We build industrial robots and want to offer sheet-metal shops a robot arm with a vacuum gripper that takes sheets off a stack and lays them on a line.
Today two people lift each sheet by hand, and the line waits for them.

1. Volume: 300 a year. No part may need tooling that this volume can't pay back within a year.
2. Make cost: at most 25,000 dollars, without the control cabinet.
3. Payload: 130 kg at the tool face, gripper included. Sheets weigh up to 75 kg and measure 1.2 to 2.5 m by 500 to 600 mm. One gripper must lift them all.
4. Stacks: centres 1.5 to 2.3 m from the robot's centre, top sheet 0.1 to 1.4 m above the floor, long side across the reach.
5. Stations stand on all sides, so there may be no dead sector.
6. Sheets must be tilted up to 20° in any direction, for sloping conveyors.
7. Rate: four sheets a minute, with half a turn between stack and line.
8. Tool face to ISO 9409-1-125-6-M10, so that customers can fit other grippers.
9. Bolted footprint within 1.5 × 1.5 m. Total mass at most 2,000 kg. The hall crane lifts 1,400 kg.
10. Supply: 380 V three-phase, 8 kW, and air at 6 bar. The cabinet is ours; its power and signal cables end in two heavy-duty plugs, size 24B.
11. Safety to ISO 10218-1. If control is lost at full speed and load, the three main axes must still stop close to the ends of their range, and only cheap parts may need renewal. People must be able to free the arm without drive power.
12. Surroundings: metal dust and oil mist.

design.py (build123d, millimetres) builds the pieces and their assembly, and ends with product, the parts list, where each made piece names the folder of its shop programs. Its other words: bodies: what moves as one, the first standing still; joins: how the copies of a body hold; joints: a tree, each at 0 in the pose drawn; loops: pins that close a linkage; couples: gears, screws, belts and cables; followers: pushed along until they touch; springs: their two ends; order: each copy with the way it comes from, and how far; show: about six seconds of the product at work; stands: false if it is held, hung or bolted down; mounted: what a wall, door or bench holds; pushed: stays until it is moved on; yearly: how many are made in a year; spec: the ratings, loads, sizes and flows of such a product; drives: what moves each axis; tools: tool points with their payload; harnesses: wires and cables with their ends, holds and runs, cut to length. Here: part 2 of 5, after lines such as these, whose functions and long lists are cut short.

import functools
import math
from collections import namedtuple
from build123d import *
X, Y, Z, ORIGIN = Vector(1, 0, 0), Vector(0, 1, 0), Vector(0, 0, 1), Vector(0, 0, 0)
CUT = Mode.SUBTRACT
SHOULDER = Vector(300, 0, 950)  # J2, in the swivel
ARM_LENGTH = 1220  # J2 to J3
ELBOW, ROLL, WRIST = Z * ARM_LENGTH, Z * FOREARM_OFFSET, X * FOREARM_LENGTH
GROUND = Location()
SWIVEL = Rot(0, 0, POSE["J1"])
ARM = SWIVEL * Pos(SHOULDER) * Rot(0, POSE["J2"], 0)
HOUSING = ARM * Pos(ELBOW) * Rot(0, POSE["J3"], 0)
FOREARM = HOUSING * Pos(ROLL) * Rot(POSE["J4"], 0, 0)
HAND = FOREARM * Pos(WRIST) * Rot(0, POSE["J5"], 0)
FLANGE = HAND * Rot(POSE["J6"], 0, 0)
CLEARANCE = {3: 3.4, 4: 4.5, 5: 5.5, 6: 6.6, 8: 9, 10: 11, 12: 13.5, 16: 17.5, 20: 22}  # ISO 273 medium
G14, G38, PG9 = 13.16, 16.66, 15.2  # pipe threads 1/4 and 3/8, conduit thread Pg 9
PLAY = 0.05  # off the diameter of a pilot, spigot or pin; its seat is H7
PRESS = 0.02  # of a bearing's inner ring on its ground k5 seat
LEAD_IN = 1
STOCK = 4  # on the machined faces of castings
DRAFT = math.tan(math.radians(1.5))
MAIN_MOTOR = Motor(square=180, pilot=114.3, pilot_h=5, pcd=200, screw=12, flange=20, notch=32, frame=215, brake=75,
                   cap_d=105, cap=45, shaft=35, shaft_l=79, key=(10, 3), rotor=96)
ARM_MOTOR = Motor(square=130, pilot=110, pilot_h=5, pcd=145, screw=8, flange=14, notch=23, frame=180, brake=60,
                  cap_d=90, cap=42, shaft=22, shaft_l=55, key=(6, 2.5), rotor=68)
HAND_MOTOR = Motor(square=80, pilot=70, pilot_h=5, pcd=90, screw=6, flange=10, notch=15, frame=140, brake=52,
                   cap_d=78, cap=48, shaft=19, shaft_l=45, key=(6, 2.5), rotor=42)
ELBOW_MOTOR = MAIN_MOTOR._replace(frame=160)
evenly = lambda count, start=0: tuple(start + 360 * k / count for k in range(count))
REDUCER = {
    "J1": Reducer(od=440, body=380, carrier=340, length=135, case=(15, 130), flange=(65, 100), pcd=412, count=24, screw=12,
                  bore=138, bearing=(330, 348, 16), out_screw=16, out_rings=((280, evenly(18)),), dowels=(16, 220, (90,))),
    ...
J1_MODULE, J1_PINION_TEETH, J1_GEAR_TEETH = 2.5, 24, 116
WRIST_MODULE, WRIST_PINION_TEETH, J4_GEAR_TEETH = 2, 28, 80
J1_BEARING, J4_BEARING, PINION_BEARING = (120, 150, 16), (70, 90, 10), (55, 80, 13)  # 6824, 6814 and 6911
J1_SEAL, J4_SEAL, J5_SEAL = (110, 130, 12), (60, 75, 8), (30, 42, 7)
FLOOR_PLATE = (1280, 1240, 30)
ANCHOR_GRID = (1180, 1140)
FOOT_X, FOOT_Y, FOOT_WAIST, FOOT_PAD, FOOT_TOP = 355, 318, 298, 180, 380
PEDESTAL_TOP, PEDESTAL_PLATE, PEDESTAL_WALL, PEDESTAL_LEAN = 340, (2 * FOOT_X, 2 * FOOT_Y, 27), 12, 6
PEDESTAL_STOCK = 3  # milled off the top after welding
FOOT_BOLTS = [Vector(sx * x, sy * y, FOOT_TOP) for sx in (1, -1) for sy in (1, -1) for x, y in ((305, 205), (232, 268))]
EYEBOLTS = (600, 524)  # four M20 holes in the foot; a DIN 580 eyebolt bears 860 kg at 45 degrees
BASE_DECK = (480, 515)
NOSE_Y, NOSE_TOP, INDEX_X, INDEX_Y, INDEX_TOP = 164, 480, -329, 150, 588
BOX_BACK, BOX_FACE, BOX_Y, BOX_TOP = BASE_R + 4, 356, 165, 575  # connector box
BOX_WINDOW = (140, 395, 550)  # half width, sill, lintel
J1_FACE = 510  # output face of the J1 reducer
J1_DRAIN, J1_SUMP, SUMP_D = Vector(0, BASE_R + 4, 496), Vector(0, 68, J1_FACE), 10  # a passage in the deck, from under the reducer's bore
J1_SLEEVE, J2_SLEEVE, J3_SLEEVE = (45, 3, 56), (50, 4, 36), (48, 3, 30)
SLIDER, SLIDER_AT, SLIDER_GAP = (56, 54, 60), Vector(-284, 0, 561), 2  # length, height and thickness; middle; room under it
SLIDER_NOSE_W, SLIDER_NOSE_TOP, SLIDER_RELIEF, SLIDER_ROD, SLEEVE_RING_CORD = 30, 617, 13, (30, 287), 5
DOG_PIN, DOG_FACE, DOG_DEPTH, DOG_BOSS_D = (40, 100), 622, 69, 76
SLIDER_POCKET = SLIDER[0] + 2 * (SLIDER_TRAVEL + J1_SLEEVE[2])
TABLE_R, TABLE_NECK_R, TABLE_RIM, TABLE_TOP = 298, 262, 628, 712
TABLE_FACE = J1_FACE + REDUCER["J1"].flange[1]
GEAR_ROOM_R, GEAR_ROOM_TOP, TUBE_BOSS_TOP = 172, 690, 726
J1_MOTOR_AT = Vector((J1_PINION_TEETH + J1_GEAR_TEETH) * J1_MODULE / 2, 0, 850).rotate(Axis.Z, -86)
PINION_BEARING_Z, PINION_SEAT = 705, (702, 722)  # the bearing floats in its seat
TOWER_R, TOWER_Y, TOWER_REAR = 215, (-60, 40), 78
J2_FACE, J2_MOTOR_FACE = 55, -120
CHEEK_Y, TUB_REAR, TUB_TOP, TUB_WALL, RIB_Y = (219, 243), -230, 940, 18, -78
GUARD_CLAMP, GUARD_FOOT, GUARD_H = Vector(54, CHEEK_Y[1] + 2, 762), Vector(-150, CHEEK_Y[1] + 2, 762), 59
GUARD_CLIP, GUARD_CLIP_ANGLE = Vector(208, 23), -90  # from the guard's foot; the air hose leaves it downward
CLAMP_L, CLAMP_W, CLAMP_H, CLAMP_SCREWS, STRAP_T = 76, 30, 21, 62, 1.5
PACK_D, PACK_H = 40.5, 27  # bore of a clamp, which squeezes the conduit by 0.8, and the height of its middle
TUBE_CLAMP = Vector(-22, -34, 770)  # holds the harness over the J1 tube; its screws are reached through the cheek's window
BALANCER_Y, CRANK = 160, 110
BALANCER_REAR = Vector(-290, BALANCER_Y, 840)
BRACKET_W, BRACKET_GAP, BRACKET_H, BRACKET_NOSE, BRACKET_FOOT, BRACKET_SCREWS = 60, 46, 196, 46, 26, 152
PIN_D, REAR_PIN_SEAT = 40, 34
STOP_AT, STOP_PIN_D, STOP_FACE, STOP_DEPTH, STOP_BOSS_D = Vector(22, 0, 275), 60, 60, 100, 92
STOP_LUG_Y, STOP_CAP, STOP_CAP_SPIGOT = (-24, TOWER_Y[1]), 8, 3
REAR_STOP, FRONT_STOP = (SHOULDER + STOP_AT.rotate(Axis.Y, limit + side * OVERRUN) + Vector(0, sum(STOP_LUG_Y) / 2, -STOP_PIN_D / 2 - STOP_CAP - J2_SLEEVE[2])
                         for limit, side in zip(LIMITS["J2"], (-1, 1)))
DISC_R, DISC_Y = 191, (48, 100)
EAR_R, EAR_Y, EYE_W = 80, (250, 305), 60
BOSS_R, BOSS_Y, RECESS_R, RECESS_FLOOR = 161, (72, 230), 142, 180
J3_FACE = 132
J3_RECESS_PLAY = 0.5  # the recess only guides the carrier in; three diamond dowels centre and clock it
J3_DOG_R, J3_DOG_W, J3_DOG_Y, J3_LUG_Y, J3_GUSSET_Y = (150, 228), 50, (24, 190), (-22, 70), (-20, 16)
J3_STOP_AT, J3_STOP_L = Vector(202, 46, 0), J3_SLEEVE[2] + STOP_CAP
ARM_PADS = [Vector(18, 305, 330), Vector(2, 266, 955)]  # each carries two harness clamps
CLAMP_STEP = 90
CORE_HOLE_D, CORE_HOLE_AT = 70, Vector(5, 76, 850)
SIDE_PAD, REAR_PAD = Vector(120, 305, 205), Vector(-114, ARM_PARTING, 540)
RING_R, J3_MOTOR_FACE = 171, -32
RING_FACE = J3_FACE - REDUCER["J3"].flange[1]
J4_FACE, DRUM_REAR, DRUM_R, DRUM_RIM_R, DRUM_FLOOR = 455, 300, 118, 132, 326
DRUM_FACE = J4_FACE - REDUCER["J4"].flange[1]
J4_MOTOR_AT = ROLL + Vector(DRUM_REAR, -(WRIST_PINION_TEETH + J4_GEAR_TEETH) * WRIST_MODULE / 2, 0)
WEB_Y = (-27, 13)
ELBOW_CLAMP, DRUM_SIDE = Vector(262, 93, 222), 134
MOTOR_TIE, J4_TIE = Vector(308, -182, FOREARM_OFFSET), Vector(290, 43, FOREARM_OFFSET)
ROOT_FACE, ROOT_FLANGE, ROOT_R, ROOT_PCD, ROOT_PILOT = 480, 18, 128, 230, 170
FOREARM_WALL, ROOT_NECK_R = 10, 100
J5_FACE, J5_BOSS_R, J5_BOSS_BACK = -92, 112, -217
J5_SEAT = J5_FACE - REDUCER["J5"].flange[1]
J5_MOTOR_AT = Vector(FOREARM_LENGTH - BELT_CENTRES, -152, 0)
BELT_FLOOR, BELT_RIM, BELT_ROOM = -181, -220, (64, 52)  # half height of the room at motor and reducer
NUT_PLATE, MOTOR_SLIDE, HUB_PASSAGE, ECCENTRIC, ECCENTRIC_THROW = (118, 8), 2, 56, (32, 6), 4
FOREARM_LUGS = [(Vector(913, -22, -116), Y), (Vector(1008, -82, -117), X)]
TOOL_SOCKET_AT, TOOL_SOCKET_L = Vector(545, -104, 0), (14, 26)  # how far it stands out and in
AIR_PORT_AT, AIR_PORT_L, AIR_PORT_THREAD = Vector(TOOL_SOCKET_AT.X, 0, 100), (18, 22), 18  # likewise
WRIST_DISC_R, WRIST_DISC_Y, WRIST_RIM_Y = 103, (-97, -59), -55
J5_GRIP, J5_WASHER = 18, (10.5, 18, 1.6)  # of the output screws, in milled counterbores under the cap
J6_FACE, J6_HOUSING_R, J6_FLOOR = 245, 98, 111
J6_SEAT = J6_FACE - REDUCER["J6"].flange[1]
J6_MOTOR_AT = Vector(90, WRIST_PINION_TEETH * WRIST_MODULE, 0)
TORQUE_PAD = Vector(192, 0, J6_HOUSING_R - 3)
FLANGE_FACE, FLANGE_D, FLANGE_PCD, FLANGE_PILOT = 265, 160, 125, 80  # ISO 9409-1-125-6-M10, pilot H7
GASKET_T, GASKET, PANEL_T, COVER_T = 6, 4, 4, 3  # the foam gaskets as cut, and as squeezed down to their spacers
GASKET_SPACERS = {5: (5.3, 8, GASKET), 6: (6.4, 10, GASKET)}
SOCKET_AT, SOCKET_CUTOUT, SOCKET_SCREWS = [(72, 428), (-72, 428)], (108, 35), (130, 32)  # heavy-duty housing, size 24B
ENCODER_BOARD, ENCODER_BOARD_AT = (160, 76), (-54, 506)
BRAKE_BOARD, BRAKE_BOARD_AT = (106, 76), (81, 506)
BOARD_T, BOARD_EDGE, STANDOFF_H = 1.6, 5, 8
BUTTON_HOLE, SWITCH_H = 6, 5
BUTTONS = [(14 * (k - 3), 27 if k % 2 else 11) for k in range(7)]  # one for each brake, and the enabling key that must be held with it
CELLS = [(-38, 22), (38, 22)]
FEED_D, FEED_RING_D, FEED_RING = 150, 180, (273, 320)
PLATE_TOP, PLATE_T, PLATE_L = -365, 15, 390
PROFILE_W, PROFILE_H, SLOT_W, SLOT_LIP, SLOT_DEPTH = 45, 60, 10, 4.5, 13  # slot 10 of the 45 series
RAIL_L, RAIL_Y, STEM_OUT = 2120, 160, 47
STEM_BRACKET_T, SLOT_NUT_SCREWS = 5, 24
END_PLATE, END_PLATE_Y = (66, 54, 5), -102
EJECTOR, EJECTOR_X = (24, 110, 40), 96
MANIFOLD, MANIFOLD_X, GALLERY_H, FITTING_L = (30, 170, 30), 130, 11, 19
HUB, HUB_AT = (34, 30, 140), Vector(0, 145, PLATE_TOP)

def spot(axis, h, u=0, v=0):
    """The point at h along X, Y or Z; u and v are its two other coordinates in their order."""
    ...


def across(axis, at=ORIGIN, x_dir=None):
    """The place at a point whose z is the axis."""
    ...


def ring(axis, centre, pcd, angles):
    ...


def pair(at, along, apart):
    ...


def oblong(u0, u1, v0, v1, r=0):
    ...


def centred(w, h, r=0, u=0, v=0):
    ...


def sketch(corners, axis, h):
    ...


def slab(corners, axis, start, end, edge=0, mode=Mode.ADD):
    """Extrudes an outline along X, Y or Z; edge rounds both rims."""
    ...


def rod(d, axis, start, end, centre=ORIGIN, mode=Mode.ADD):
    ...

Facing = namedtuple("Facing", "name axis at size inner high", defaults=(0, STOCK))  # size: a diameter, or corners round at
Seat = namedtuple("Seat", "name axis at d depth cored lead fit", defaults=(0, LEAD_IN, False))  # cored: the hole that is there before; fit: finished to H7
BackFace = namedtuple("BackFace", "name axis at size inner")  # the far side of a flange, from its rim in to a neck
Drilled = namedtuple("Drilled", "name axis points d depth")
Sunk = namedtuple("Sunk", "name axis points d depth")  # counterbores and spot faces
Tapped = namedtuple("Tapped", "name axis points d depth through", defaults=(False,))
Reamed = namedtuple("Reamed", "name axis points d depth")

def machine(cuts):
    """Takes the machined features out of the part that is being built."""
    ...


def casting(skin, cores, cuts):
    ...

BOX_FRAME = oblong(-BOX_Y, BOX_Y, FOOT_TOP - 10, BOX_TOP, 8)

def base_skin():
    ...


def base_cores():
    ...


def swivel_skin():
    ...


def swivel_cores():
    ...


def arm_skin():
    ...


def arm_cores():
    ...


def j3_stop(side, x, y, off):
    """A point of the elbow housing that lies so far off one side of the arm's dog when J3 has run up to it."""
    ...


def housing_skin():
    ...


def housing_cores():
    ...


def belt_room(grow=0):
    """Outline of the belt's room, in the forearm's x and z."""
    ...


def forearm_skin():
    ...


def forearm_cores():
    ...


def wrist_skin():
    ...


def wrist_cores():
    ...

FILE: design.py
# ================================================================ drives in their places, and hole patterns
Place = namedtuple("Place", "link axis at x_dir", defaults=(None,))
REDUCER_AT = {  # the link that holds the case, the way of the output, the middle of the output face
    "J1": Place(SWIVEL, -Z, Z * J1_FACE), "J2": Place(SWIVEL, Y, SHOULDER + Y * J2_FACE), "J3": Place(HOUSING, Y, Y * J3_FACE),
    "J4": Place(HOUSING, X, ROLL + X * J4_FACE), "J5": Place(FOREARM, Y, WRIST + Y * J5_FACE), "J6": Place(HAND, X, X * J6_FACE)}
CARRIER_AT = {
    "J1": Place(GROUND, -Z, Z * J1_FACE), "J2": Place(ARM, Y, Y * J2_FACE), "J3": Place(ARM, Y, ELBOW + Y * J3_FACE),
    "J4": Place(FOREARM, X, X * J4_FACE), "J5": Place(HAND, Y, Y * J5_FACE), "J6": Place(FLANGE, X, X * J6_FACE)}
MOTOR = {"J1": MAIN_MOTOR, "J2": MAIN_MOTOR, "J3": ELBOW_MOTOR, "J4": ARM_MOTOR, "J5": ARM_MOTOR, "J6": HAND_MOTOR}
MOTOR_AT = {  # the axis runs from the flange to the encoder; the sockets look along x_dir
    "J1": Place(SWIVEL, Z, J1_MOTOR_AT, X), "J2": Place(SWIVEL, -Y, SHOULDER + Y * J2_MOTOR_FACE, -Z),
    "J3": Place(HOUSING, -Y, Y * J3_MOTOR_FACE, X), "J4": Place(HOUSING, -X, J4_MOTOR_AT, -Y),
    "J5": Place(FOREARM, Y, J5_MOTOR_AT, -X), "J6": Place(HAND, -X, J6_MOTOR_AT, -Z)}
O_CORD, O_GROOVE = 2, (2.7, 1.6)  # O-ring round a pilot; width and depth of its recess
NOTCH_W, NOTCH_DEPTH = 12, 5
DOWEL_IN = {8: 10, 12: 15, 16: 20}  # how far a dowel stands in a carrier


def placed(place):
    return place.link * across(place.axis, place.at, place.x_dir)


def case_points(joint, depth):
    """The screw circle of a reducer's case, so far behind its output face."""
    unit, (_, axis, at, _) = REDUCER[joint], REDUCER_AT[joint]
    return ring(axis, at - axis * depth, unit.pcd, evenly(unit.count, 180 / unit.count))


def output_pattern(unit, height=0):
    return [p for pcd, angles in unit.out_rings for p in ring(Z, Z * height, pcd, angles)]


def output_points(joint, height=0):
    """The screws of a reducer's carrier, so far before its output face."""
    frame = across(*CARRIER_AT[joint][1:])
    return [(frame * Pos(p)).position for p in output_pattern(REDUCER[joint], height)]


def dowel_pattern(unit, height=0):
    return ring(Z, Z * height, *unit.dowels[1:])


def dowel_points(joint, height=0):
    """The dowels that clock a link on its reducer's carrier."""
    frame = across(*CARRIER_AT[joint][1:])
    return [(frame * Pos(p)).position for p in dowel_pattern(REDUCER[joint], height)]


def dowel_holes(joint, depth):
    return Reamed(f"{joint} dowels", -CARRIER_AT[joint].axis, dowel_points(joint), REDUCER[joint].dowels[0], depth)


def zero_notch(axis, at, out, length, depth=NOTCH_DEPTH):
    """One of the two notches across an axis that take a gauge key only at its zero; it runs inward from a rim at this point"""
    sides = (length + NOTCH_W, NOTCH_W) if out.dot(spot(axis, 0, 1)) else (NOTCH_W, length + NOTCH_W)
    return Facing("zero notch", axis, at + out * (NOTCH_W - length) / 2 - axis * depth, centred(*sides, 5), 0, depth + 1)


def motor_points(joint, height=0):
    _, axis, at, _ = MOTOR_AT[joint]
    return ring(axis, at + axis * height, MOTOR[joint].pcd, evenly(4, 45))


def motor_seat(joint, cored, pad=None, depth=None):
    motor, (_, axis, at, _) = MOTOR[joint], MOTOR_AT[joint]
    return [Facing(f"{joint} motor pad", axis, at, pad or centred(motor.square + 10, motor.square + 10, 10), cored),
            Seat(f"{joint} motor O-ring recess", axis, at, motor.pilot + 2 * O_GROOVE[0], O_GROOVE[1], cored, 0),
            Seat(f"{joint} motor pilot", axis, at - axis * O_GROOVE[1], motor.pilot, depth or motor.pilot_h, cored, 0.5, True),
            Tapped(f"{joint} motor screws", axis, motor_points(joint), motor.screw, motor.screw + 6)]


def case_seat(joint, rim, thread):
    unit, (_, axis, at, _) = REDUCER[joint], REDUCER_AT[joint]
    face, cored = at - axis * unit.flange[1], unit.body - 2 * STOCK - 2
    return [Facing(f"{joint} reducer face", axis, face, rim, cored),
            Seat(f"{joint} reducer O-ring recess", axis, face, unit.body + 2 * O_GROOVE[0], O_GROOVE[1], cored, 0),
            Seat(f"{joint} reducer spigot", axis, face - axis * O_GROOVE[1], unit.body, unit.case[1] - unit.flange[1], cored, 0.5, True),
            Tapped(f"{joint} case screws", axis, case_points(joint, unit.flange[1]), unit.screw, thread)]


J1_TUBE, J4_TUBE = (100, 110, 160, 8), (52, 60, 100, 6)  # bore, outside, flange, flange's thickness
J1_COLLAR, J4_COLLAR, TUBE_LEAD = (120, 4), (70, 3), (1.2, 4.5)  # the flange clamps the collar; a cone of 15 degrees opens the seal's lip
CARRIER_RINGS = {"J1": 150, "J4": 100}  # bore of the O-ring on the output face of a hollow reducer
J1_TUBE_SCREWS = ring(Z, Z * BASE_DECK[0], 138, evenly(4, 45))
J4_TUBE_SCREWS = ring(X, X * (ROOT_FACE + 5), 82, evenly(4, 45))
FOOT_DOWELS = [Vector(s * 305, -s * 150, PEDESTAL_TOP) for s in (1, -1)]
PANEL_SCREWS = [Vector(BOX_FACE, y, z) for y in (-152, 0, 152) for z in (BOX_WINDOW[1] - 12, BOX_WINDOW[2] + 12)]
BRACKET_AT = [Vector(TUB_REAR, BALANCER_Y + s * (BRACKET_GAP + BRACKET_W) / 2, BALANCER_REAR.Z) for s in (1, -1)]
BRACKET_POINTS = [p + Z * s * BRACKET_SCREWS / 2 for p in BRACKET_AT for s in (1, -1)]
PIN_HEAD, PIN_TIP = (70, 8), 58  # the front pin's sunk head, and the y of its tip
PIN_SCREWS = ring(Y, Vector(CRANK, EAR_Y[1] - PIN_HEAD[1], 0), 55, evenly(4, 45))
J3_STOPS = [((j3_stop(side, 0, DRAFT, -1) - j3_stop(side, 0, 0, 0)).normalized(), j3_stop(side, J3_STOP_AT.X, J3_STOP_AT.Y, J3_STOP_L)) for side in (1, -1)]
ROD_MOUTH, ROD_SCREW = SLIDER_AT + Y * (INDEX_Y + 1), Vector(SLIDER_AT.X, SLIDER_POCKET / 2 + 12, INDEX_TOP)
EYEBOLT_POINTS = [Vector(x, y, FOOT_TOP - 2) for x, y, _ in centred(*EYEBOLTS)]
ECCENTRIC_AT = Vector(J5_MOTOR_AT.X + (NUT_PLATE[0] + ECCENTRIC[0]) / 2, BELT_FLOOR, 0)
ECCENTRIC_SCREW = ECCENTRIC_AT + Z * ECCENTRIC_THROW
# Where the forearm swells across the root screws, the driver comes from its open mouth through a slot. Two of the sixteen places lie in line
# with its walls and stay empty; fourteen screws hold 6.5 kN m by friction, against a peak of 2.4
ROOT_SCREWS = ring(X, X * ROOT_FACE, ROOT_PCD, [a for k, a in enumerate(evenly(16, 11.25)) if k not in (5, 10)])
DRIVER_SLOT_X, DRIVER_SLOT_W = (612, 682), 14  # no larger than the driver needs, as the hull carries J4's torque
DRIVER_SLOTS = [p.Z for p in ROOT_SCREWS if p.Y < -ROOT_PCD / 4]
ROOT_DOWEL = Vector(ROOT_FACE, 0, ROOT_PCD / 2)
COVER_SCREWS = [Vector(x, BELT_RIM, s * z) for x, z in ((945, 30), (995, 71), (1080, 71), (1175, 65.5), (1270, 60), (1355, 27)) for s in (1, -1)]
CAP_T, CAP_SCREWS = 2, ring(Y, Y * WRIST_DISC_Y[1], 140, evenly(3))
TORQUE_SCREWS = pair(TORQUE_PAD, X, 12)
GUARD_SCREWS = pair(GUARD_FOOT, Z, 44)
ARM_CLAMPS = [p + Z * s * CLAMP_STEP / 2 for p in ARM_PADS for s in (-1, 1)]
ZERO_UP, ZERO_OUT = Vector(DRAFT, 0, 1).normalized(), Vector(-1, 0, DRAFT).normalized()
ZERO_PLATE, TOWER_HOLE = (Vector(INDEX_X, side * 112, INDEX_TOP) - ZERO_UP * down for side, down in ((-1, 38), (1, 80)))


J2_PLUGS = ring(Y, MOTOR_AT["J2"].at, 260, evenly(4))
J6_PLUGS = pair(Vector(J6_MOTOR_AT.X + 2, -16, 0), Z, 100)
PLUGS = [  # grease plugs of the gear rooms, with the wall that they pass; their taper threads seal, so they need no faced seat
    (SWIVEL, -Y, [Vector(J1_MOTOR_AT.X, -TABLE_R - 1, 760)], 56), (SWIVEL, -Y, J2_PLUGS, 38),
    (HOUSING, -Y, ring(Y, MOTOR_AT["J3"].at, 224, (180, 270)), 38), (HOUSING, -X, ring(X, ROLL + X * (DRUM_REAR - STOCK), 146, (5, -50)), 31),
    (FOREARM, -Y, pair(WRIST + Y * J5_BOSS_BACK, Z, 156), 52), (HAND, -X, J6_PLUGS, 22)]
DISC_PLUGS = ring(Y, Y * DISC_Y[1], 270, (127,)) + ring(Y, Y * DISC_Y[1], 60, (90,))
GROMMET_HOLE, GROMMETS = 28, [(Z, Vector(855, -10, 108)), (-Y.rotate(Axis.Z, -11), Vector(825, -182.5, -15))]
EARTH_SCREW, PANEL_EARTH = Vector(BOX_BACK, 112, 505), Vector(100, 457)  # in the connector box and on its plate
LOCK_WASHER, LUG_T = (6.4, 11, 0.7), 1  # DIN 6798 A, squeezed flat between the casting and the earth wire's ring lug
TIES = {  # tie brackets
    "base": ("Tall tie bracket", Place(GROUND, -Z, Vector(208, 0, BASE_DECK[0]), -X)),
    "table": ("Tie bracket", Place(SWIVEL, Z, Vector(135, -115, TABLE_TOP), -Y)),
    "elbow motors": ("Tie bracket", Place(HOUSING, -Y, MOTOR_TIE, -X)),
    "J4": ("Tie post", Place(HOUSING, -X, J4_TIE, -Y)),
    "forearm": ("Tall tie bracket", Place(FOREARM, Y, Vector(916, J5_MOTOR_AT.Y - 2, -45), -X)),
    "J5": ("Tie post", Place(FOREARM, Y, Vector(1121, J5_MOTOR_AT.Y - 2, 0), -X)),
    "wrist": ("Tie bracket", Place(HAND, Y, Vector(52, WRIST_DISC_Y[1] + CAP_T, 0), -X)),
}


def tie_holes(link):
    return [Tapped("tie bracket screw", tie.axis, [tie.at], 6, 12) for _, tie in TIES.values() if tie.link is link]


def plug_holes(link):
    return [Tapped("grease plugs", axis, points, G14, 16, wall) for on, axis, points, wall in PLUGS if on is link]


def tooling(axis, h, depth, *places):
    """Holes by which a casting is screwed to the machine's table"""
    return Drilled("tooling holes", axis, [spot(axis, h, *place) for place in places], CLEARANCE[6], depth)


BASE_CUTS = [
    tooling(Z, FOOT_TOP, 46, (330, 182), (-330, 182), (330, -182), (-330, -182)),
    tooling(Z, BASE_DECK[1], 42, (140, 140), (-140, 140), (140, -140), (-140, -140)),
    Facing("sole", -Z, Z * PEDESTAL_TOP, centred(2 * FOOT_X + 16, 2 * FOOT_Y + 10, 10)),
    Facing("deck underside", -Z, Z * BASE_DECK[0], 330, 100),
    Seat("cable tube collar", -Z, Z * BASE_DECK[0], J1_COLLAR[0] + 4, J1_COLLAR[1], 100, 0),
    Seat("cable tube O-ring recess", -Z, Z * (BASE_DECK[0] + J1_COLLAR[1]), J1_TUBE[1] + 2 * O_GROOVE[0], O_GROOVE[1], 100, 0),
    Seat("cable tube bore", -Z, Z * (BASE_DECK[0] + J1_COLLAR[1] + O_GROOVE[1]), J1_TUBE[1], 30, 100, 0.5, True),
    Tapped("earth screw", X, [EARTH_SCREW], 6, 12),
    Drilled("J1 output screws", -Z, output_points("J1", J1_FACE - BASE_DECK[0]), CLEARANCE[16], 36),
    Tapped("cable tube screws", -Z, J1_TUBE_SCREWS, 6, 14),
    Drilled("foot bolts", -Z, [Vector(p.X, p.Y, PEDESTAL_TOP) for p in FOOT_BOLTS], CLEARANCE[20], FOOT_TOP - PEDESTAL_TOP + 1),
    Reamed("foot dowels", -Z, FOOT_DOWELS, 16, 22),
    Seat("J1 carrier recess", Z, Z * BASE_DECK[1], REDUCER["J1"].carrier, BASE_DECK[1] - J1_FACE, 100, fit=True),
    dowel_holes("J1", 20),
    Seat("J1 carrier O-ring recess", Z, Z * J1_FACE, CARRIER_RINGS["J1"] + 2 * O_CORD, O_GROOVE[1], 100, 0),
    *[Facing("bolt spot face", Z, p - Z * 2, 42, 0, 2) for p in FOOT_BOLTS],
    *[Facing("eyebolt spot face", Z, p, 42, 0, 2) for p in EYEBOLT_POINTS],
    Tapped("eyebolts", Z, EYEBOLT_POINTS, 20, FOOT_TOP - PEDESTAL_TOP + 3),
    Facing("slider pocket", Z, SLIDER_AT - Z * (SLIDER[1] / 2 + SLIDER_GAP), centred(SLIDER[2] + 2, SLIDER_POCKET, 6), 0, SLIDER[1] + SLIDER_GAP),
    Reamed("slider rod", Y, [ROD_MOUTH], SLIDER_ROD[0], SLIDER_ROD[1] + 2),
    Tapped("rod screw", Z, [ROD_SCREW], 6, 15),
    zero_notch(Z, Vector(INDEX_X, ZERO_PLATE.Y, INDEX_TOP), -X, 20),
    Tapped("connector plate screws", X, PANEL_SCREWS, 6, 12),
    Tapped("zero plate screws", ZERO_OUT, pair(ZERO_PLATE, ZERO_UP, 40), 4, 8),
    Tapped("hole for a user's cable clip", ZERO_OUT, [TOWER_HOLE], 8, 9),
    Tapped("J1 drain", Y, [J1_DRAIN], G38, 14, J1_DRAIN.Y - J1_SUMP.Y + SUMP_D / 2 + 1),
    Drilled("J1 sump", Z, [J1_SUMP], SUMP_D, J1_SUMP.Z - J1_DRAIN.Z),
    *tie_holes(GROUND),
]

SWIVEL_CUTS = [
    tooling(Z, TABLE_TOP, 88, *[(p.X, p.Y) for p in ring(Z, ORIGIN, 542, (45, 168, 192, 208, 225, 244, 300, 315))]),
    tooling(Y, J2_FACE - REDUCER["J2"].length - 4, 37, *[(p.X, p.Z) for p in J2_PLUGS]),
    *case_seat("J1", 2 * TABLE_NECK_R + 6, 24),
    Facing("dog pin boss", -Z, Vector(SLIDER_AT.X, 0, DOG_FACE), DOG_BOSS_D + 4, 0, DOG_FACE - TABLE_FACE + STOCK),
    Reamed("dog pin seat", -Z, [Vector(SLIDER_AT.X, 0, DOG_FACE)], DOG_PIN[0], DOG_DEPTH),
    Facing("bearing boss", -Z, Z * GEAR_ROOM_TOP, 176, 100),
    Seat("sleeve bearing", -Z, Z * GEAR_ROOM_TOP, J1_BEARING[1], J1_BEARING[2], 100, fit=True),
    Seat("bearing relief", -Z, Z * (GEAR_ROOM_TOP + J1_BEARING[2]), 142, 1, 100, 0),
    Seat("tube seal", -Z, Z * (GEAR_ROOM_TOP + J1_BEARING[2] + 1), J1_SEAL[1], J1_SEAL[2], 100, fit=True),
    Seat("tube passage", -Z, Z * (GEAR_ROOM_TOP + J1_BEARING[2] + 1 + J1_SEAL[2]), J1_TUBE[1] + 3, 8, 100, 0),
    *motor_seat("J1", 100, centred(MAIN_MOTOR.square + 4, MAIN_MOTOR.square + 4, 10), 11),
    Seat("pinion bearing", Z, Vector(J1_MOTOR_AT.X, J1_MOTOR_AT.Y, PINION_SEAT[1]), PINION_BEARING[1], PINION_SEAT[1] - PINION_SEAT[0], 70, 0, True),
    zero_notch(-Z, Vector(math.sqrt(TABLE_R ** 2 - ZERO_PLATE.Y ** 2), -ZERO_PLATE.Y, TABLE_RIM), X, 16),
    zero_notch(Y, SHOULDER + Vector(TOWER_R, TOWER_Y[1], 0), X, 11),
    Seat("J2 flange pocket", Y, SHOULDER + Y * TOWER_Y[1], REDUCER["J2"].od + 4, TOWER_Y[1] - J2_FACE + REDUCER["J2"].flange[1], REDUCER["J2"].od - 4),
    *case_seat("J2", REDUCER["J2"].od - 20, 0)[:3],
    Drilled("J2 case screws", Y, case_points("J2", REDUCER["J2"].flange[1]), CLEARANCE[12], 61),
    *motor_seat("J2", 100, 314),
    Sunk("J2 case screws", -Y, case_points("J2", J2_FACE - TOWER_Y[0]), 22, 3),
    Facing("bracket face", -X, Vector(TUB_REAR, BALANCER_Y, BALANCER_REAR.Z), centred(176, BRACKET_H + 14, 10)),
    Tapped("bracket screws", -X, BRACKET_POINTS, 16, 28),
    *[Facing("guard pad", Y, at, centred(44, CLAMP_L + 10, 10)) for at in (GUARD_CLAMP, GUARD_FOOT)],
    Tapped("clamp screws", Y, pair(GUARD_CLAMP, Z, CLAMP_SCREWS), 6, 16),
    Tapped("tube clamp screws", Y, pair(TUBE_CLAMP, X, CLAMP_SCREWS), 6, 16),
    Tapped("guard screws", Y, GUARD_SCREWS, 6, 12),
    Tapped("holes for a user's cable bracket", Y, pair(Vector(-148, CHEEK_Y[1], 884), X, 44), 12, 14),
    Tapped("stop cap screws", Z, [REAR_STOP, FRONT_STOP], 6, 15),
    *plug_holes(SWIVEL), *tie_holes(SWIVEL),
]
ARM_CUTS = [
    tooling(-Y, DISC_Y[0], 54, *[(p.X, p.Z) for p in ring(Y, ORIGIN, 346, range(180, 271, 30))]),
    *[tooling(Y * side, tip, 84, (J3_DOG_R[0] + 30, ARM_LENGTH)) for side, tip in zip((-1, 1), J3_DOG_Y)],
    Facing("core hole boss", -Y, CORE_HOLE_AT, 104, 56),
    Seat("core hole", -Y, CORE_HOLE_AT, CORE_HOLE_D, 18, 56),
    Seat("J2 carrier recess", -Y, Y * DISC_Y[0], REDUCER["J2"].carrier, J2_FACE - DISC_Y[0], fit=True),
    dowel_holes("J2", 20),
    zero_notch(-Y, Vector(DISC_R, DISC_Y[0], 0), X, 16),
    zero_notch(-Y, ELBOW + Vector(-BOSS_R, BOSS_Y[0], 0), -X, 22),
    Tapped("J2 output screws", -Y, output_points("J2"), 16, 28),
    Seat("J3 carrier recess", -Y, ELBOW + Y * (J3_FACE - 6), REDUCER["J3"].carrier + J3_RECESS_PLAY, 6),
    dowel_holes("J3", RECESS_FLOOR - J3_FACE + STOCK + 1),
    Facing("elbow recess floor", Y, ELBOW + Y * RECESS_FLOOR, 2 * RECESS_R - 20),
    Drilled("J3 output screws", Y, output_points("J3", RECESS_FLOOR - J3_FACE), CLEARANCE[12], RECESS_FLOOR - J3_FACE + 1),
    Sunk("J3 output screws", Y, output_points("J3", RECESS_FLOOR - J3_FACE), 20, 13),
    Seat("pin head recess", Y, Vector(CRANK, EAR_Y[1], 0), PIN_HEAD[0] + 1, PIN_HEAD[1], PIN_D - 3 * STOCK),
    Reamed("balancer pin", Y, [Vector(CRANK, EAR_Y[1] - PIN_HEAD[1], 0)], PIN_D, EAR_Y[1] - PIN_HEAD[1] - J2_FACE + 2),
    Tapped("pin screws", Y, PIN_SCREWS, 5, 14),
    *[Facing("clamp pad", Y, p, centred(CLAMP_L + 18, CLAMP_STEP + 48, 10)) for p in ARM_PADS],
    Tapped("clamp screws", Y, [q for p in ARM_CLAMPS for q in pair(p, X, CLAMP_SCREWS)], 6, 15, 38),
    Facing("side pad", Y, SIDE_PAD, centred(54, 90, 10)),
    Tapped("side pad holes", Y, pair(SIDE_PAD, Z, 50), 8, 12),
    Tapped("rear pad holes", -X, [REAR_PAD, *pair(REAR_PAD, Z, 52)], 8, 12, 28),
    Tapped("disc plugs", Y, DISC_PLUGS, G14, 12, 47),
    Facing("stop pin spot face", -Y, STOP_AT + Y * STOP_FACE, STOP_PIN_D + 12, 50),
    Seat("stop pin seat", -Y, STOP_AT + Y * STOP_FACE, STOP_PIN_D, STOP_DEPTH, 50, fit=True),
]
HOUSING_CUTS = [
    tooling(Y, WEB_Y[1], 42, (20, 200), (190, -70), (265, 0), (220, 304)),
    tooling(X, DRUM_FACE + STOCK, 48, *[(p.Y, p.Z) for p in ring(X, ROLL, 248, evenly(4, 45))]),
    *case_seat("J3", 2 * RING_R + 4, 24),
    *motor_seat("J3", 100, 274),
    *case_seat("J4", 2 * DRUM_RIM_R + 6, 20),
    Facing("bearing boss", X, ROLL + X * DRUM_FLOOR, 120, 50),
    Seat("sleeve bearing", X, ROLL + X * DRUM_FLOOR, J4_BEARING[1], J4_BEARING[2], 50, fit=True),
    Seat("bearing relief", X, ROLL + X * (DRUM_FLOOR - J4_BEARING[2]), 85, 1, 50, 0),
    Seat("tube seal", X, ROLL + X * (DRUM_FLOOR - J4_BEARING[2] - 1), J4_SEAL[1], J4_SEAL[2], 50, fit=True),
    Seat("tube passage", X, ROLL + X * (DRUM_FLOOR - J4_BEARING[2] - 1 - J4_SEAL[2]), J4_TUBE[1] + 3, 12, 50, 0),
    *motor_seat("J4", 70, centred(ARM_MOTOR.square + 2, ARM_MOTOR.square + 2, 5)),
    Tapped("clamp screws", Z, pair(ELBOW_CLAMP, Y, CLAMP_SCREWS), 6, 16),
    *[Tapped("stop cap screw", axis, [at], 6, 21) for axis, at in J3_STOPS],
    zero_notch(Y, Vector(-RING_R, RING_FACE, 0), -X, 12),
    zero_notch(X, ROLL + Vector(DRUM_FACE, -DRUM_RIM_R, 0), -Y, 12),
    *plug_holes(HOUSING), *tie_holes(HOUSING),
]
FOREARM_CUTS = [
    tooling(Y, J5_MOTOR_AT.Y - 2, 62, (1150, 80), (1150, -80), (905, 20), (905, -20)),
    Facing("root face", -X, X * ROOT_FACE, 2 * ROOT_R + 6, 150),
    Seat("root pilot", -X, X * ROOT_FACE, ROOT_PILOT, 7, 150, fit=True),
    BackFace("back of the root flange", -X, X * (ROOT_FACE + ROOT_FLANGE), 2 * ROOT_R, 2 * ROOT_NECK_R),
    Drilled("root screws", -X, ROOT_SCREWS, CLEARANCE[10], ROOT_FLANGE + 3),
    Reamed("root dowel", -X, [ROOT_DOWEL], 8, 12),
    *case_seat("J5", 2 * J5_BOSS_R + 6, 0)[:2], *case_seat("J5", 0, 23)[3:],
    zero_notch(Y, WRIST + Vector(0, J5_SEAT, J5_BOSS_R), Z, 12),
    Seat("J5 reducer spigot", Y, WRIST + Y * (J5_SEAT - O_GROOVE[1]), REDUCER["J5"].body, 22 - O_GROOVE[1], 0, 0.5, True),
    Seat("input seal", Y, WRIST + Y * (J5_SEAT - 22), J5_SEAL[1], J5_SEAL[2], fit=True),
    Seat("input passage", Y, WRIST + Y * (J5_SEAT - 22 - J5_SEAL[2]), J5_SEAL[0] + 3, 8, 0, 0),
    Facing("J5 motor pad", Y, J5_MOTOR_AT, centred(ARM_MOTOR.square + 14, ARM_MOTOR.square + 8, 10)),
    Seat("J5 motor passage", Y, J5_MOTOR_AT, ARM_MOTOR.pilot + 2 * MOTOR_SLIDE, ARM_MOTOR.pilot_h + 1, 50, 0),
    Drilled("J5 motor screws, wide to tighten the belt", -Y, motor_points("J5", BELT_FLOOR - J5_MOTOR_AT.Y), ARM_MOTOR.screw + 2 * MOTOR_SLIDE, 34),
    Tapped("eccentric screw", -Y, [ECCENTRIC_SCREW], 6, 16),
    Tapped("cover screws", -Y, COVER_SCREWS, 5, 14),
    Tapped("lug holes", -Z, [p for at, along in FOREARM_LUGS for p in pair(at, along, 40)], 6, 10),
    *[Drilled("grommet hole", way, [at], GROMMET_HOLE, 26) for way, at in GROMMETS],
    Tapped("tool socket", -Y, [TOOL_SOCKET_AT], PG9, 11, 24),
    Tapped("air port", Z, [AIR_PORT_AT], AIR_PORT_THREAD, 18, 24),
    *plug_holes(FOREARM), *tie_holes(FOREARM),
]
WRIST_CUTS = [
    tooling(-X, J6_PLUGS[0].X, 22, *[(p.Y, p.Z) for p in J6_PLUGS]),
    tooling(Y, WRIST_DISC_Y[1], 44, *[(p.X, p.Z) for p in ring(Y, ORIGIN, 76, evenly(3))]),
    Facing("disc face", -Y, Y * WRIST_DISC_Y[0], 2 * WRIST_DISC_R - 8),
    Seat("J5 carrier recess", -Y, Y * WRIST_DISC_Y[0], REDUCER["J5"].carrier, J5_FACE - WRIST_DISC_Y[0], fit=True),
    dowel_holes("J5", 10),
    zero_notch(-Y, Vector(0, WRIST_DISC_Y[0], WRIST_DISC_R), Z, 12, 2 * NOTCH_DEPTH),
    Drilled("J5 output screws", -Y, output_points("J5"), CLEARANCE[10], J5_GRIP + 1),
    Sunk("J5 output screws", Y, output_points("J5", WRIST_DISC_Y[1] - J5_FACE), 19, WRIST_DISC_Y[1] - J5_FACE - J5_GRIP),
    Tapped("cap screws", Y, CAP_SCREWS, 4, 10),
    *case_seat("J6", 2 * J6_HOUSING_R + 6, 14),
    zero_notch(X, Vector(J6_SEAT, -J6_HOUSING_R, 0), -Y, 14),
    *motor_seat("J6", 60),
    Tapped("torque arm screws", Z, TORQUE_SCREWS, 5, 9),
    *[Tapped("holes for a user's hose clips", way, [X * TORQUE_PAD.X + way * J6_HOUSING_R], 8, 10) for way in ring(X, ORIGIN, 2, range(-90, 1, 30))],
    *plug_holes(HAND), *tie_holes(HAND),
]


def make_base():
    return casting(base_skin(), base_cores(), BASE_CUTS)


def make_swivel():
    return casting(swivel_skin(), swivel_cores(), SWIVEL_CUTS)


def make_lower_arm():
    return casting(arm_skin(), arm_cores(), ARM_CUTS)


def make_elbow_housing():
    return casting(housing_skin(), housing_cores(), HOUSING_CUTS)


def make_forearm():
    return casting(forearm_skin(), forearm_cores(), FOREARM_CUTS)


def make_wrist_body():
    return casting(wrist_skin(), wrist_cores(), WRIST_CUTS)


# ================================================================ pieces cut from plate and sheet
Blank = namedtuple("Blank", "corners thickness holes windows", defaults=((), ()))  # corners or a diameter; holes: (x, y, d)


def holes_at(points, d):
    return [(*tuple(p)[:2], d) for p in points]


def corner_points(w, h, u=0, v=0):
    return [Vector(*c[:2]) for c in centred(w, h, 0, u, v)]


def plate(blank, cuts=()):
    with BuildPart() as part:
        with BuildSketch():
            if isinstance(blank.corners, list):
                add(sketch(blank.corners, Z, 0))
            else:
                Circle(blank.corners / 2)
            for x, y, d in blank.holes:
                with Locations((x, y)):
                    Circle(d / 2, mode=CUT)
            for window in blank.windows:
                add(sketch(window, Z, 0), mode=CUT)
        extrude(amount=blank.thickness)
        machine(cuts)
    return part.part


LEAN = math.radians(PEDESTAL_LEAN)
WALL_TOP = PEDESTAL_TOP - PEDESTAL_PLATE[2]
WALL_H = (WALL_TOP - FLOOR_PLATE[2] - PEDESTAL_WALL * math.sin(LEAN)) / math.cos(LEAN)
WALL_X, WALL_Y = (size / 2 - 2 * PEDESTAL_WALL for size in PEDESTAL_PLATE[:2])  # inner faces, at their top
WALL_SPREAD = WALL_H * math.sin(LEAN)
ANCHORS = [Vector(ANCHOR_GRID[0] * i / 6, ANCHOR_GRID[1] * j / 6, FLOOR_PLATE[2]) for i in (-3, -1, 1, 3) for j in (-3, -1, 1, 3) if 3 in (abs(i), abs(j))]
SUPPLY_CLIP = across(Z, Vector(-20, -590, FLOOR_PLATE[2]))  # holds the air hose from the hall
FLOOR_BLANK = Blank(centred(*FLOOR_PLATE[:2], 20), FLOOR_PLATE[2])
FLOOR_CUTS = [Drilled("anchors", Z, ANCHORS, 24, FLOOR_PLATE[2] + 1), Tapped("hose clip", Z, [SUPPLY_CLIP.position], 6, 14)]
TOP_BLANK = Blank(centred(*PEDESTAL_PLATE[:2], 12), PEDESTAL_PLATE[2] + PEDESTAL_STOCK, [(0, 0, 460)])
TOP_CUTS = [*[tooling(Z, TOP_BLANK.thickness, TOP_BLANK.thickness + 2, (side * 220, 200), (side * 220, -200), (side * 280, 0)) for side in (1, -1)],
            *[Facing("seat of the base", Z, Vector(side * FOOT_X / 2, 0, PEDESTAL_PLATE[2]), centred(FOOT_X + 20, 2 * FOOT_Y + 10, 10), 0, PEDESTAL_STOCK) for side in (-1, 1)],
            Tapped("foot bolts", Z, [Vector(p.X, p.Y, PEDESTAL_PLATE[2]) for p in FOOT_BOLTS], 20, PEDESTAL_PLATE[2] + 5),
            Reamed("dowels", Z, [Vector(p.X, p.Y, PEDESTAL_PLATE[2]) for p in FOOT_DOWELS], 16, 20)]


def wall_blank(half):
    return Blank([(-half - WALL_SPREAD, -WALL_H), (half + WALL_SPREAD, -WALL_H), (half, 0), (-half, 0)], PEDESTAL_WALL)


def board_holes(size, at=(0, 0)):
    w, h = (side - 2 * BOARD_EDGE for side in size)
    return corner_points(w, h, *at) + pair(Vector(*at), Y, h) * (w > 120)


LONG_WALL_BLANK, SHORT_WALL_BLANK = wall_blank(WALL_X + PEDESTAL_WALL), wall_blank(WALL_Y - 0.2)
SOCKET_POINTS = [p for at in SOCKET_AT for p in corner_points(*SOCKET_SCREWS, *at)]
STANDOFF_POINTS = board_holes(ENCODER_BOARD, ENCODER_BOARD_AT) + board_holes(BRAKE_BOARD, BRAKE_BOARD_AT)
PANEL_HOLES = [(p.Y, p.Z, CLEARANCE[6]) for p in PANEL_SCREWS]
BUTTON_POINTS = [Vector(*BRAKE_BOARD_AT) + Vector(*at) for at in BUTTONS]
PANEL_BLANK = Blank(BOX_FRAME, PANEL_T, PANEL_HOLES + holes_at(BUTTON_POINTS, BUTTON_HOLE), [centred(*SOCKET_CUTOUT, 2, *at) for at in SOCKET_AT])
BUTTON_COVER_AT = (BUTTON_POINTS[0] + BUTTON_POINTS[-1] + BUTTON_POINTS[3] * 2) / 4
BUTTON_COVER_SCREWS = pair(ORIGIN, X, 122)
PANEL_CUTS = [Tapped("socket and cover screws", -Z, SOCKET_POINTS + [BUTTON_COVER_AT + p for p in BUTTON_COVER_SCREWS], 4, PANEL_T + 2),
              Tapped("standoffs", -Z, STANDOFF_POINTS, 3, PANEL_T + 2), Tapped("earth screw", -Z, [PANEL_EARTH], 6, PANEL_T + 2)]
PANEL_GASKET_BLANK = Blank(BOX_FRAME, GASKET_T, holes_at(PANEL_HOLES, GASKET_SPACERS[6][1]), [oblong(-BOX_WINDOW[0], *BOX_WINDOW, 14)])
COVER_HOLES = [(p.X, p.Z, CLEARANCE[5]) for p in COVER_SCREWS]
COVER_BLANK = Blank(belt_room(14), COVER_T, COVER_HOLES)
COVER_GASKET_BLANK = Blank(belt_room(14), GASKET_T, holes_at(COVER_HOLES, GASKET_SPACERS[5][1]), [belt_room()])
CAP_BLANK = Blank(156, CAP_T, [*[(p.X, p.Z, CLEARANCE[4]) for p in CAP_SCREWS], (TIES["wrist"][1].at.X, 0, CLEARANCE[6])])
ZERO_BLANK = Blank(centred(54, 34, 3), 2, holes_at(pair(ORIGIN, X, 40), CLEARANCE[4]), [centred(26, 4, 1.5)])
J1_FLANGE_BLANK = Blank(J1_TUBE[2], J1_TUBE[3], [(0, 0, J1_TUBE[0]), *holes_at(J1_TUBE_SCREWS, CLEARANCE[6])])
J4_FLANGE_BLANK = Blank(J4_TUBE[2], J4_TUBE[3], [(0, 0, J4_TUBE[0]), *[(p.Y, p.Z, CLEARANCE[5]) for p in J4_TUBE_SCREWS]])
SLIDER_SIDE = [(SLIDER[0] / 2, -SLIDER[1] / 2, 3), (SLIDER[0] / 2, SLIDER[1] / 2, 3), (SLIDER_NOSE_W / 2, SLIDER[1] / 2, 4), (SLIDER_NOSE_W / 2, SLIDER_NOSE_TOP - SLIDER_AT.Z, 3)]
SLIDER_BLANK = Blank(SLIDER_SIDE + [(-x, y, r) for x, y, r in reversed(SLIDER_SIDE)], SLIDER[2])
SLIDER_CUTS = [Facing("room for the swivel's neck", Z, Z * (SLIDER[2] - SLIDER_RELIEF), oblong(-40, 40, SLIDER[1] / 2 + 16, 70, 10), 0, SLIDER_RELIEF),
               Drilled("rod", X, [Vector(SLIDER[0] / 2, 0, SLIDER[2] / 2)], SLIDER_ROD[0] + 0.5, SLIDER[0] + 1)]
NUT_PLATE_BLANK = Blank(centred(NUT_PLATE[0], NUT_PLATE[0], 8), NUT_PLATE[1], [(0, 0, 90)])
NUT_PLATE_CUTS = [Tapped("motor screws", -Z, ring(Z, ORIGIN, ARM_MOTOR.pcd, evenly(4, 45)), ARM_MOTOR.screw, NUT_PLATE[1] + 3)]
ECCENTRIC_BLANK = Blank(*ECCENTRIC, [(ECCENTRIC_THROW, 0, CLEARANCE[6]), (-8, 0, 6)])  # the second hole takes a pin spanner
RING_SCREWS = pair(Vector(sum(FEED_RING) / 2, 0, TORQUE_PAD.Z), X, 20)
TORQUE_BLANK = Blank(oblong(TORQUE_PAD.X - 14, FEED_RING[1] - 4, -15, 15, 4), 3, holes_at(TORQUE_SCREWS + RING_SCREWS, CLEARANCE[5]))
STEM_BLANK = Blank([(-22, -18, 4), (22, -18, 4), (22, 22, 10), (15, STEM_OUT + 16, 9), (-15, STEM_OUT + 16, 9), (-22, 22, 10)], STEM_BRACKET_T,
                   [(0, STEM_OUT, 16.5), *holes_at(pair(ORIGIN, X, SLOT_NUT_SCREWS), CLEARANCE[8])])
END_BLANK = Blank(centred(*END_PLATE[:2], 4), END_PLATE[2], holes_at(pair(ORIGIN, X, SLOT_NUT_SCREWS), CLEARANCE[8]))
TOOL_SCREWS = ring(Z, ORIGIN, FLANGE_PCD, evenly(6, 30))
TOOL_DOWEL = X * FLANGE_PCD / 2
PLATE_NUTS = corner_points(240, 2 * RAIL_Y)
EJECTOR_SCREWS = [p for s in (1, -1) for p in pair(X * s * EJECTOR_X, Y, EJECTOR[1] + 14)]
MANIFOLD_SCREWS = [Vector(s * 10.5, s * 40, 0) for s in (1, -1)]
HUB_SCREWS = pair(Y * HUB_AT.Y, X, HUB[0] + 16)
GRIPPER_BLANK = Blank(centred(PLATE_L, 2 * RAIL_Y + PROFILE_W, 12), PLATE_T, [(0, 0, 60)])
GRIPPER_CUTS = [Drilled("flange screws", -Z, TOOL_SCREWS, CLEARANCE[10], PLATE_T + 1),
                Reamed("dowels", Z, pair(Z * PLATE_T, X, FLANGE_PCD), 10, 10),
                Drilled("rail screws", -Z, [p for at in PLATE_NUTS for p in pair(at, X, SLOT_NUT_SCREWS)], CLEARANCE[8], PLATE_T + 1),
                Tapped("unit screws", -Z, EJECTOR_SCREWS + HUB_SCREWS + [X * s * MANIFOLD_X + p for s in (1, -1) for p in MANIFOLD_SCREWS], 4, PLATE_T + 2)]
BRACKET_REACH = TUB_REAR - BALANCER_REAR.X
BRACKET_CUTS = [Facing("foot", X, Z * BRACKET_W / 2, centred(BRACKET_H + 10, BRACKET_W + 10, 10)),
                Drilled("screws", X, pair(Z * BRACKET_W / 2, Y, BRACKET_SCREWS), CLEARANCE[16], 60),
                Sunk("screws", -X, pair(Vector(-72, 0, BRACKET_W / 2), Y, BRACKET_SCREWS), 28, 72 - BRACKET_FOOT),
                Seat("pin seat", Z, Vector(-BRACKET_REACH, 0, BRACKET_W), PIN_D, REAR_PIN_SEAT),
                Tapped("holes for the balancer's fitting tool", -Z, [Vector(x - BRACKET_REACH, y, 0) for x, y in ((12, -22), (12, 0), (12, 22), (40, 0))], 8, 14)]
BRACKET_BLANK = Blank([(STOCK, -BRACKET_H / 2), (STOCK, BRACKET_H / 2), (-26, BRACKET_H / 2, 10), (-BRACKET_REACH - BRACKET_NOSE * 1.5, 0, BRACKET_NOSE),
                       (-26, -BRACKET_H / 2, 10)], BRACKET_W)


def make_floor_plate():
    return plate(FLOOR_BLANK, FLOOR_CUTS)


def make_pedestal_top():
    return plate(TOP_BLANK, TOP_CUTS)


def make_long_wall():
    return plate(LONG_WALL_BLANK)


def make_short_wall():
    return plate(SHORT_WALL_BLANK)


def make_connector_plate():
    return plate(PANEL_BLANK, PANEL_CUTS)


def make_connector_gasket():
    return plate(PANEL_GASKET_BLANK)


def make_belt_cover():
    return plate(COVER_BLANK)


def make_cover_gasket():
    return plate(COVER_GASKET_BLANK)


def make_wrist_cap():
    return plate(CAP_BLANK)


def make_zero_plate():
    return plate(ZERO_BLANK)


def make_j1_tube_flange():
    return plate(J1_FLANGE_BLANK)


def make_j4_tube_flange():
    return plate(J4_FLANGE_BLANK)


def make_stop_slider():
    return plate(SLIDER_BLANK, SLIDER_CUTS)


def make_nut_plate():
    return plate(NUT_PLATE_BLANK, NUT_PLATE_CUTS)


def make_belt_eccentric():
    return plate(ECCENTRIC_BLANK)


def make_torque_arm():
    return plate(TORQUE_BLANK)


def make_stem_bracket():
    return plate(STEM_BLANK)


def make_end_plate():
    return plate(END_BLANK)


def make_gripper_plate():
    return plate(GRIPPER_BLANK, GRIPPER_CUTS)


def make_balancer_bracket():
    return plate(BRACKET_BLANK, BRACKET_CUTS)


def make_encoder_board():
    rivets = [Vector(*at) + Vector(23.25, -6) * s for at in CELLS for s in (1, -1)]  # holder for an AA cell
    return plate(Blank(centred(*ENCODER_BOARD), BOARD_T, holes_at(board_holes(ENCODER_BOARD), 3.2) + holes_at(rivets, 2.64)))


def make_brake_release_board():
    return plate(Blank(centred(*BRAKE_BOARD), BOARD_T, holes_at(board_holes(BRAKE_BOARD), 3.2)))


# A bent strip: the path of its middle in x and z, from its foot on, with the inner radius where it isn't one thickness.
Strip = namedtuple("Strip", "path width thickness holes")
GUARD_LENGTH = GUARD_CLAMP.X + CLAMP_W / 2 - GUARD_FOOT.X
GUARD_STRIP = Strip([(-14, 1.5), (16, 1.5), (16, GUARD_H), (GUARD_LENGTH, GUARD_H)], CLAMP_L - 10, 3,
                    holes_at([*pair(ORIGIN, Y, 44), *pair(Vector(96, -18), X, 30), GUARD_CLIP], CLEARANCE[6]))
BUTTON_COVER_HALF = [(69, 0.75), (52, 0.75), (52, 15)]
BUTTON_COVER_STRIP = Strip([(-x, z) for x, z in BUTTON_COVER_HALF] + BUTTON_COVER_HALF[::-1], 50, 1.5, holes_at(BUTTON_COVER_SCREWS, CLEARANCE[4]))
TIE_STRIPS = {name: Strip([(-10, t / 2), (leg[0][0], t / 2), *leg], 22, t, [(0, 0, CLEARANCE[6])])
              for name, t, leg in (("Tie bracket", 3, [(16, 22), (56, 22)]), ("Tall tie bracket", 4, [(20, 59), (56, 59)]), ("Tie post", 4, [(20, 90)]))}
STRAP_HALF = [(CLAMP_L / 2, STRAP_T / 2), ((PACK_D + STRAP_T) / 2, STRAP_T / 2), ((PACK_D + STRAP_T) / 2, PACK_H - CLAMP_H + (PACK_D + STRAP_T) / 2, PACK_D / 2)]
STRAP_STRIP = Strip([(-x, *rest) for x, *rest in STRAP_HALF] + STRAP_HALF[::-1], 20, STRAP_T, holes_at(pair(ORIGIN, X, CLAMP_SCREWS), CLEARANCE[6]))


def bent(strip):
    t, points = strip.thickness, [Vector(*p[:2]) for p in strip.path]
    radii = [(*p, t)[2] for p in strip.path]
    ways = [(b - a).normalized() for a, b in zip(points, points[1:])]
    sides = []
    for side in (1, -1):
        corners = []
        for p, r, a, b in zip(points, radii, ways[:1] + ways, ways + ways[-1:]):
            q, turn = p + Z.cross(a + b) * side * t / 2 / (1 + a.dot(b)), a.cross(b).Z * side
            corners.append((q.X, q.Y, 0 if not turn else r if turn > 0 else r + t))
        sides += corners[::side]
    with BuildPart() as part:
        slab(sides, Y, -strip.width / 2, strip.width / 2)
        for x, y, d in strip.holes:
            rod(d, Z, -1, max(p.Y for p in points) + t, Vector(x, y), CUT)
    return part.part


def make_cable_guard():
    return bent(GUARD_STRIP)


def make_button_cover():
    return bent(BUTTON_COVER_STRIP)


def make_tie_bracket():
    return bent(TIE_STRIPS["Tie bracket"])


def make_tall_tie_bracket():
    return bent(TIE_STRIPS["Tall tie bracket"])


def make_tie_post():
    return bent(TIE_STRIPS["Tie post"])

def make_clamp_strap():
    return bent(STRAP_STRIP)


# ================================================================ turned pieces
# Steps (diameter, length) along z from 0, outside and inside; every edge that stands out is chamfered.
Round = namedtuple("Round", "outside inside chamfer", defaults=((), 0.5))
Teeth = namedtuple("Teeth", "module count start end")
SHOULDER_H = 6  # from a motor's flange to its shaft's shoulder
KEYWAY_L = 55  # at most
J1_GEAR_Z, J4_GEAR_X = 657, 336
J1_PINION_L = J1_MOTOR_AT.Z - SHOULDER_H - J1_GEAR_Z + 2
J1_GEAR = Teeth(J1_MODULE, J1_GEAR_TEETH, 0, 22)
J1_PINION = Teeth(J1_MODULE, J1_PINION_TEETH, J1_PINION_L - 27, J1_PINION_L)
J4_GEAR = Teeth(WRIST_MODULE, J4_GEAR_TEETH, 0, 20)
J4_PINION = Teeth(WRIST_MODULE, WRIST_PINION_TEETH, 28, 50)
J6_GEAR = Teeth(WRIST_MODULE, WRIST_PINION_TEETH, 22, 40)
GEAR_PILOT, GEAR_PCD = {"J1": 130, "J4": 78}, {"J1": 160, "J4": 98}
GEAR_SCREWS = {"J1": (8, 8), "J4": (6, 6)}  # size and count


def tip_d(teeth):
    return teeth.module * (teeth.count + 2)


J1_GEAR_ROUND = Round([(tip_d(J1_GEAR), J1_GEAR.end)], [(GEAR_PILOT["J1"], J1_GEAR.end)])
J4_GEAR_ROUND = Round([(tip_d(J4_GEAR), J4_GEAR.end)], [(GEAR_PILOT["J4"], J4_GEAR.end)])
PINION_SHOULDER = J1_MOTOR_AT.Z - SHOULDER_H - PINION_BEARING_Z
J1_PINION_ROUND = Round([(52, PINION_SHOULDER - 15), (PINION_BEARING[0] + PRESS, 15), (60, 5), (52, J1_PINION.start - PINION_SHOULDER - 5), (tip_d(J1_PINION), 27)],
                        [(MAIN_MOTOR.shaft, 82), (20, J1_PINION_L - 98), (26, 16)])
J1_PINION_CUTS = [Drilled("run-out of the keyway", X, [Vector(26, 0, KEYWAY_L + 2)], 12, 12)]
J4_PINION_ROUND = Round([(38, J4_PINION.start), (tip_d(J4_PINION), 22)], [(ARM_MOTOR.shaft, J4_PINION.end)])
J6_GEAR_ROUND = Round([(34, J6_GEAR.start), (tip_d(J6_GEAR), 18)], [(HAND_MOTOR.shaft, J6_GEAR.end)])
J1_GEAR_CUTS = [Drilled("screws", Z, ring(Z, Z * J1_GEAR.end, GEAR_PCD["J1"], evenly(8)), CLEARANCE[8], J1_GEAR.end + 1)]
J4_GEAR_CUTS = [Drilled("screws", Z, ring(Z, Z * J4_GEAR.end, GEAR_PCD["J4"], evenly(6)), CLEARANCE[6], J4_GEAR.end + 1)]
RECESS = 5  # for a reducer's carrier
OUTPUT_T = ROOT_FACE - J4_FACE + RECESS
OUTPUT_ROUND = Round([(2 * ROOT_R, OUTPUT_T), (ROOT_PILOT - PLAY, 5)],
                     [(REDUCER["J4"].carrier, RECESS), (CARRIER_RINGS["J4"] + 2 * O_CORD, O_GROOVE[1]), (J4_TUBE[1], OUTPUT_T - 2 * O_GROOVE[1] - J4_COLLAR[1]),
                      (J4_TUBE[1] + 2 * O_GROOVE[0], O_GROOVE[1]), (J4_COLLAR[0] + 0.5, J4_COLLAR[1])])
OUTPUT_CUTS = [tooling(Z, OUTPUT_T, OUTPUT_T + 1, *[(p.X, p.Y) for p in ring(Z, ORIGIN, ROOT_PCD, evenly(4, 45))]),
               Drilled("carrier screws", Z, output_pattern(REDUCER["J4"], OUTPUT_T + 5), CLEARANCE[10], OUTPUT_T + 1),
               Sunk("carrier screws", Z, output_pattern(REDUCER["J4"], OUTPUT_T + 5), 18, 11),
               Tapped("tube screws", Z, [Vector(p.Y, p.Z, OUTPUT_T + 5) for p in J4_TUBE_SCREWS], 5, 12),
               Tapped("forearm screws", Z, [Vector(p.Y, p.Z, OUTPUT_T) for p in ROOT_SCREWS], 10, 22),
               Reamed("dowel", Z, [Vector(ROOT_DOWEL.Y, ROOT_DOWEL.Z, OUTPUT_T)], 8, 10),
               Reamed("carrier dowel", Z, dowel_pattern(REDUCER["J4"], OUTPUT_T + 5), 8, OUTPUT_T + 1),
               zero_notch(Z, Vector(-ROOT_R, 0, OUTPUT_T), -X, 4, OUTPUT_T + 0.5)]
FLANGE_T = FLANGE_FACE - J6_FACE + RECESS
FLANGE_ROUND = Round([(FLANGE_D, FLANGE_T)], [(REDUCER["J6"].carrier, RECESS), (40, FLANGE_T - RECESS - 8), (FLANGE_PILOT, 8)], LEAD_IN)
FLANGE_CUTS = [tooling(Z, FLANGE_T, FLANGE_T, *[(p.X, p.Y) for p in ring(Z, ORIGIN, 130, evenly(3, 30))]),
               Drilled("carrier screws", Z, output_pattern(REDUCER["J6"], FLANGE_T), CLEARANCE[8], FLANGE_T - RECESS + 1),
               Sunk("carrier screws", Z, output_pattern(REDUCER["J6"], FLANGE_T), 14, 9),
               Tapped("tool screws", Z, [p.rotate(Axis.Z, 90) + Z * FLANGE_T for p in TOOL_SCREWS], 10, 18),
               Reamed("dowel", Z, [TOOL_DOWEL.rotate(Axis.Z, 90) + Z * FLANGE_T], 10, 10),
               Reamed("carrier dowel", Z, dowel_pattern(REDUCER["J6"], FLANGE_T), 8, FLANGE_T - RECESS + 1),
               zero_notch(Z, Vector(-FLANGE_D / 2, 0, FLANGE_T), -X, 4, FLANGE_T + 0.5)]
FRONT_PIN_ROUND = Round([(PIN_HEAD[0], PIN_HEAD[1] + 2), (PIN_D - PLAY, EAR_Y[1] - PIN_HEAD[1] - PIN_TIP)], (), LEAD_IN)
FRONT_PIN_CUTS = [Drilled("screws", -Z, [Vector(p.X - CRANK, p.Z, 0) for p in PIN_SCREWS], CLEARANCE[5], PIN_HEAD[1] + 3)]
REAR_PIN_L = BRACKET_GAP + 2 * REAR_PIN_SEAT - 1
REAR_PIN_ROUND = Round([(PIN_D - PLAY, REAR_PIN_L)], (), LEAD_IN)
STOP_PIN_L = STOP_FACE + STOP_DEPTH - STOP_LUG_Y[0]
STOP_PIN_ROUND = Round([(STOP_PIN_D + 0.06, STOP_PIN_L)], (), LEAD_IN)  # s6, pressed down to the floor of a seat bored H7
DOG_PIN_ROUND = Round([(DOG_PIN[0] + 0.05, DOG_PIN[1])], (), LEAD_IN)  # likewise
STOP_CAP_ROUND = Round([(J2_SLEEVE[0] - 2 * J2_SLEEVE[1] - 0.5, STOP_CAP_SPIGOT), (J2_SLEEVE[0], STOP_CAP)])
STOP_CAP_TOP, STOP_CAP_SUNK = Z * (STOP_CAP_SPIGOT + STOP_CAP), 6.5
STOP_CAP_CUTS = [Drilled("screw", Z, [STOP_CAP_TOP], CLEARANCE[6], STOP_CAP_TOP.Z + 1), Sunk("screw", Z, [STOP_CAP_TOP], 11, STOP_CAP_SUNK)]
SLIDER_ROD_ROUND = Round([(SLIDER_ROD[0] - PLAY, SLIDER_ROD[1])], (), LEAD_IN)
SHIM = (PIN_D, 50, 1)  # chosen from 0.1 to 2 thick to suit the fork's cast faces
SPACER_L = BALANCER_Y - EYE_W / 2 - DISC_Y[1] - SHIM[2] - 0.4
SPACER_ROUND = Round([(54, SPACER_L)], [(PIN_D + 0.2, SPACER_L)])
J1_TUBE_L, J4_TUBE_L = TUBE_BOSS_TOP + 2 - BASE_DECK[0], J4_TUBE_SCREWS[0].X - DRUM_REAR + STOCK
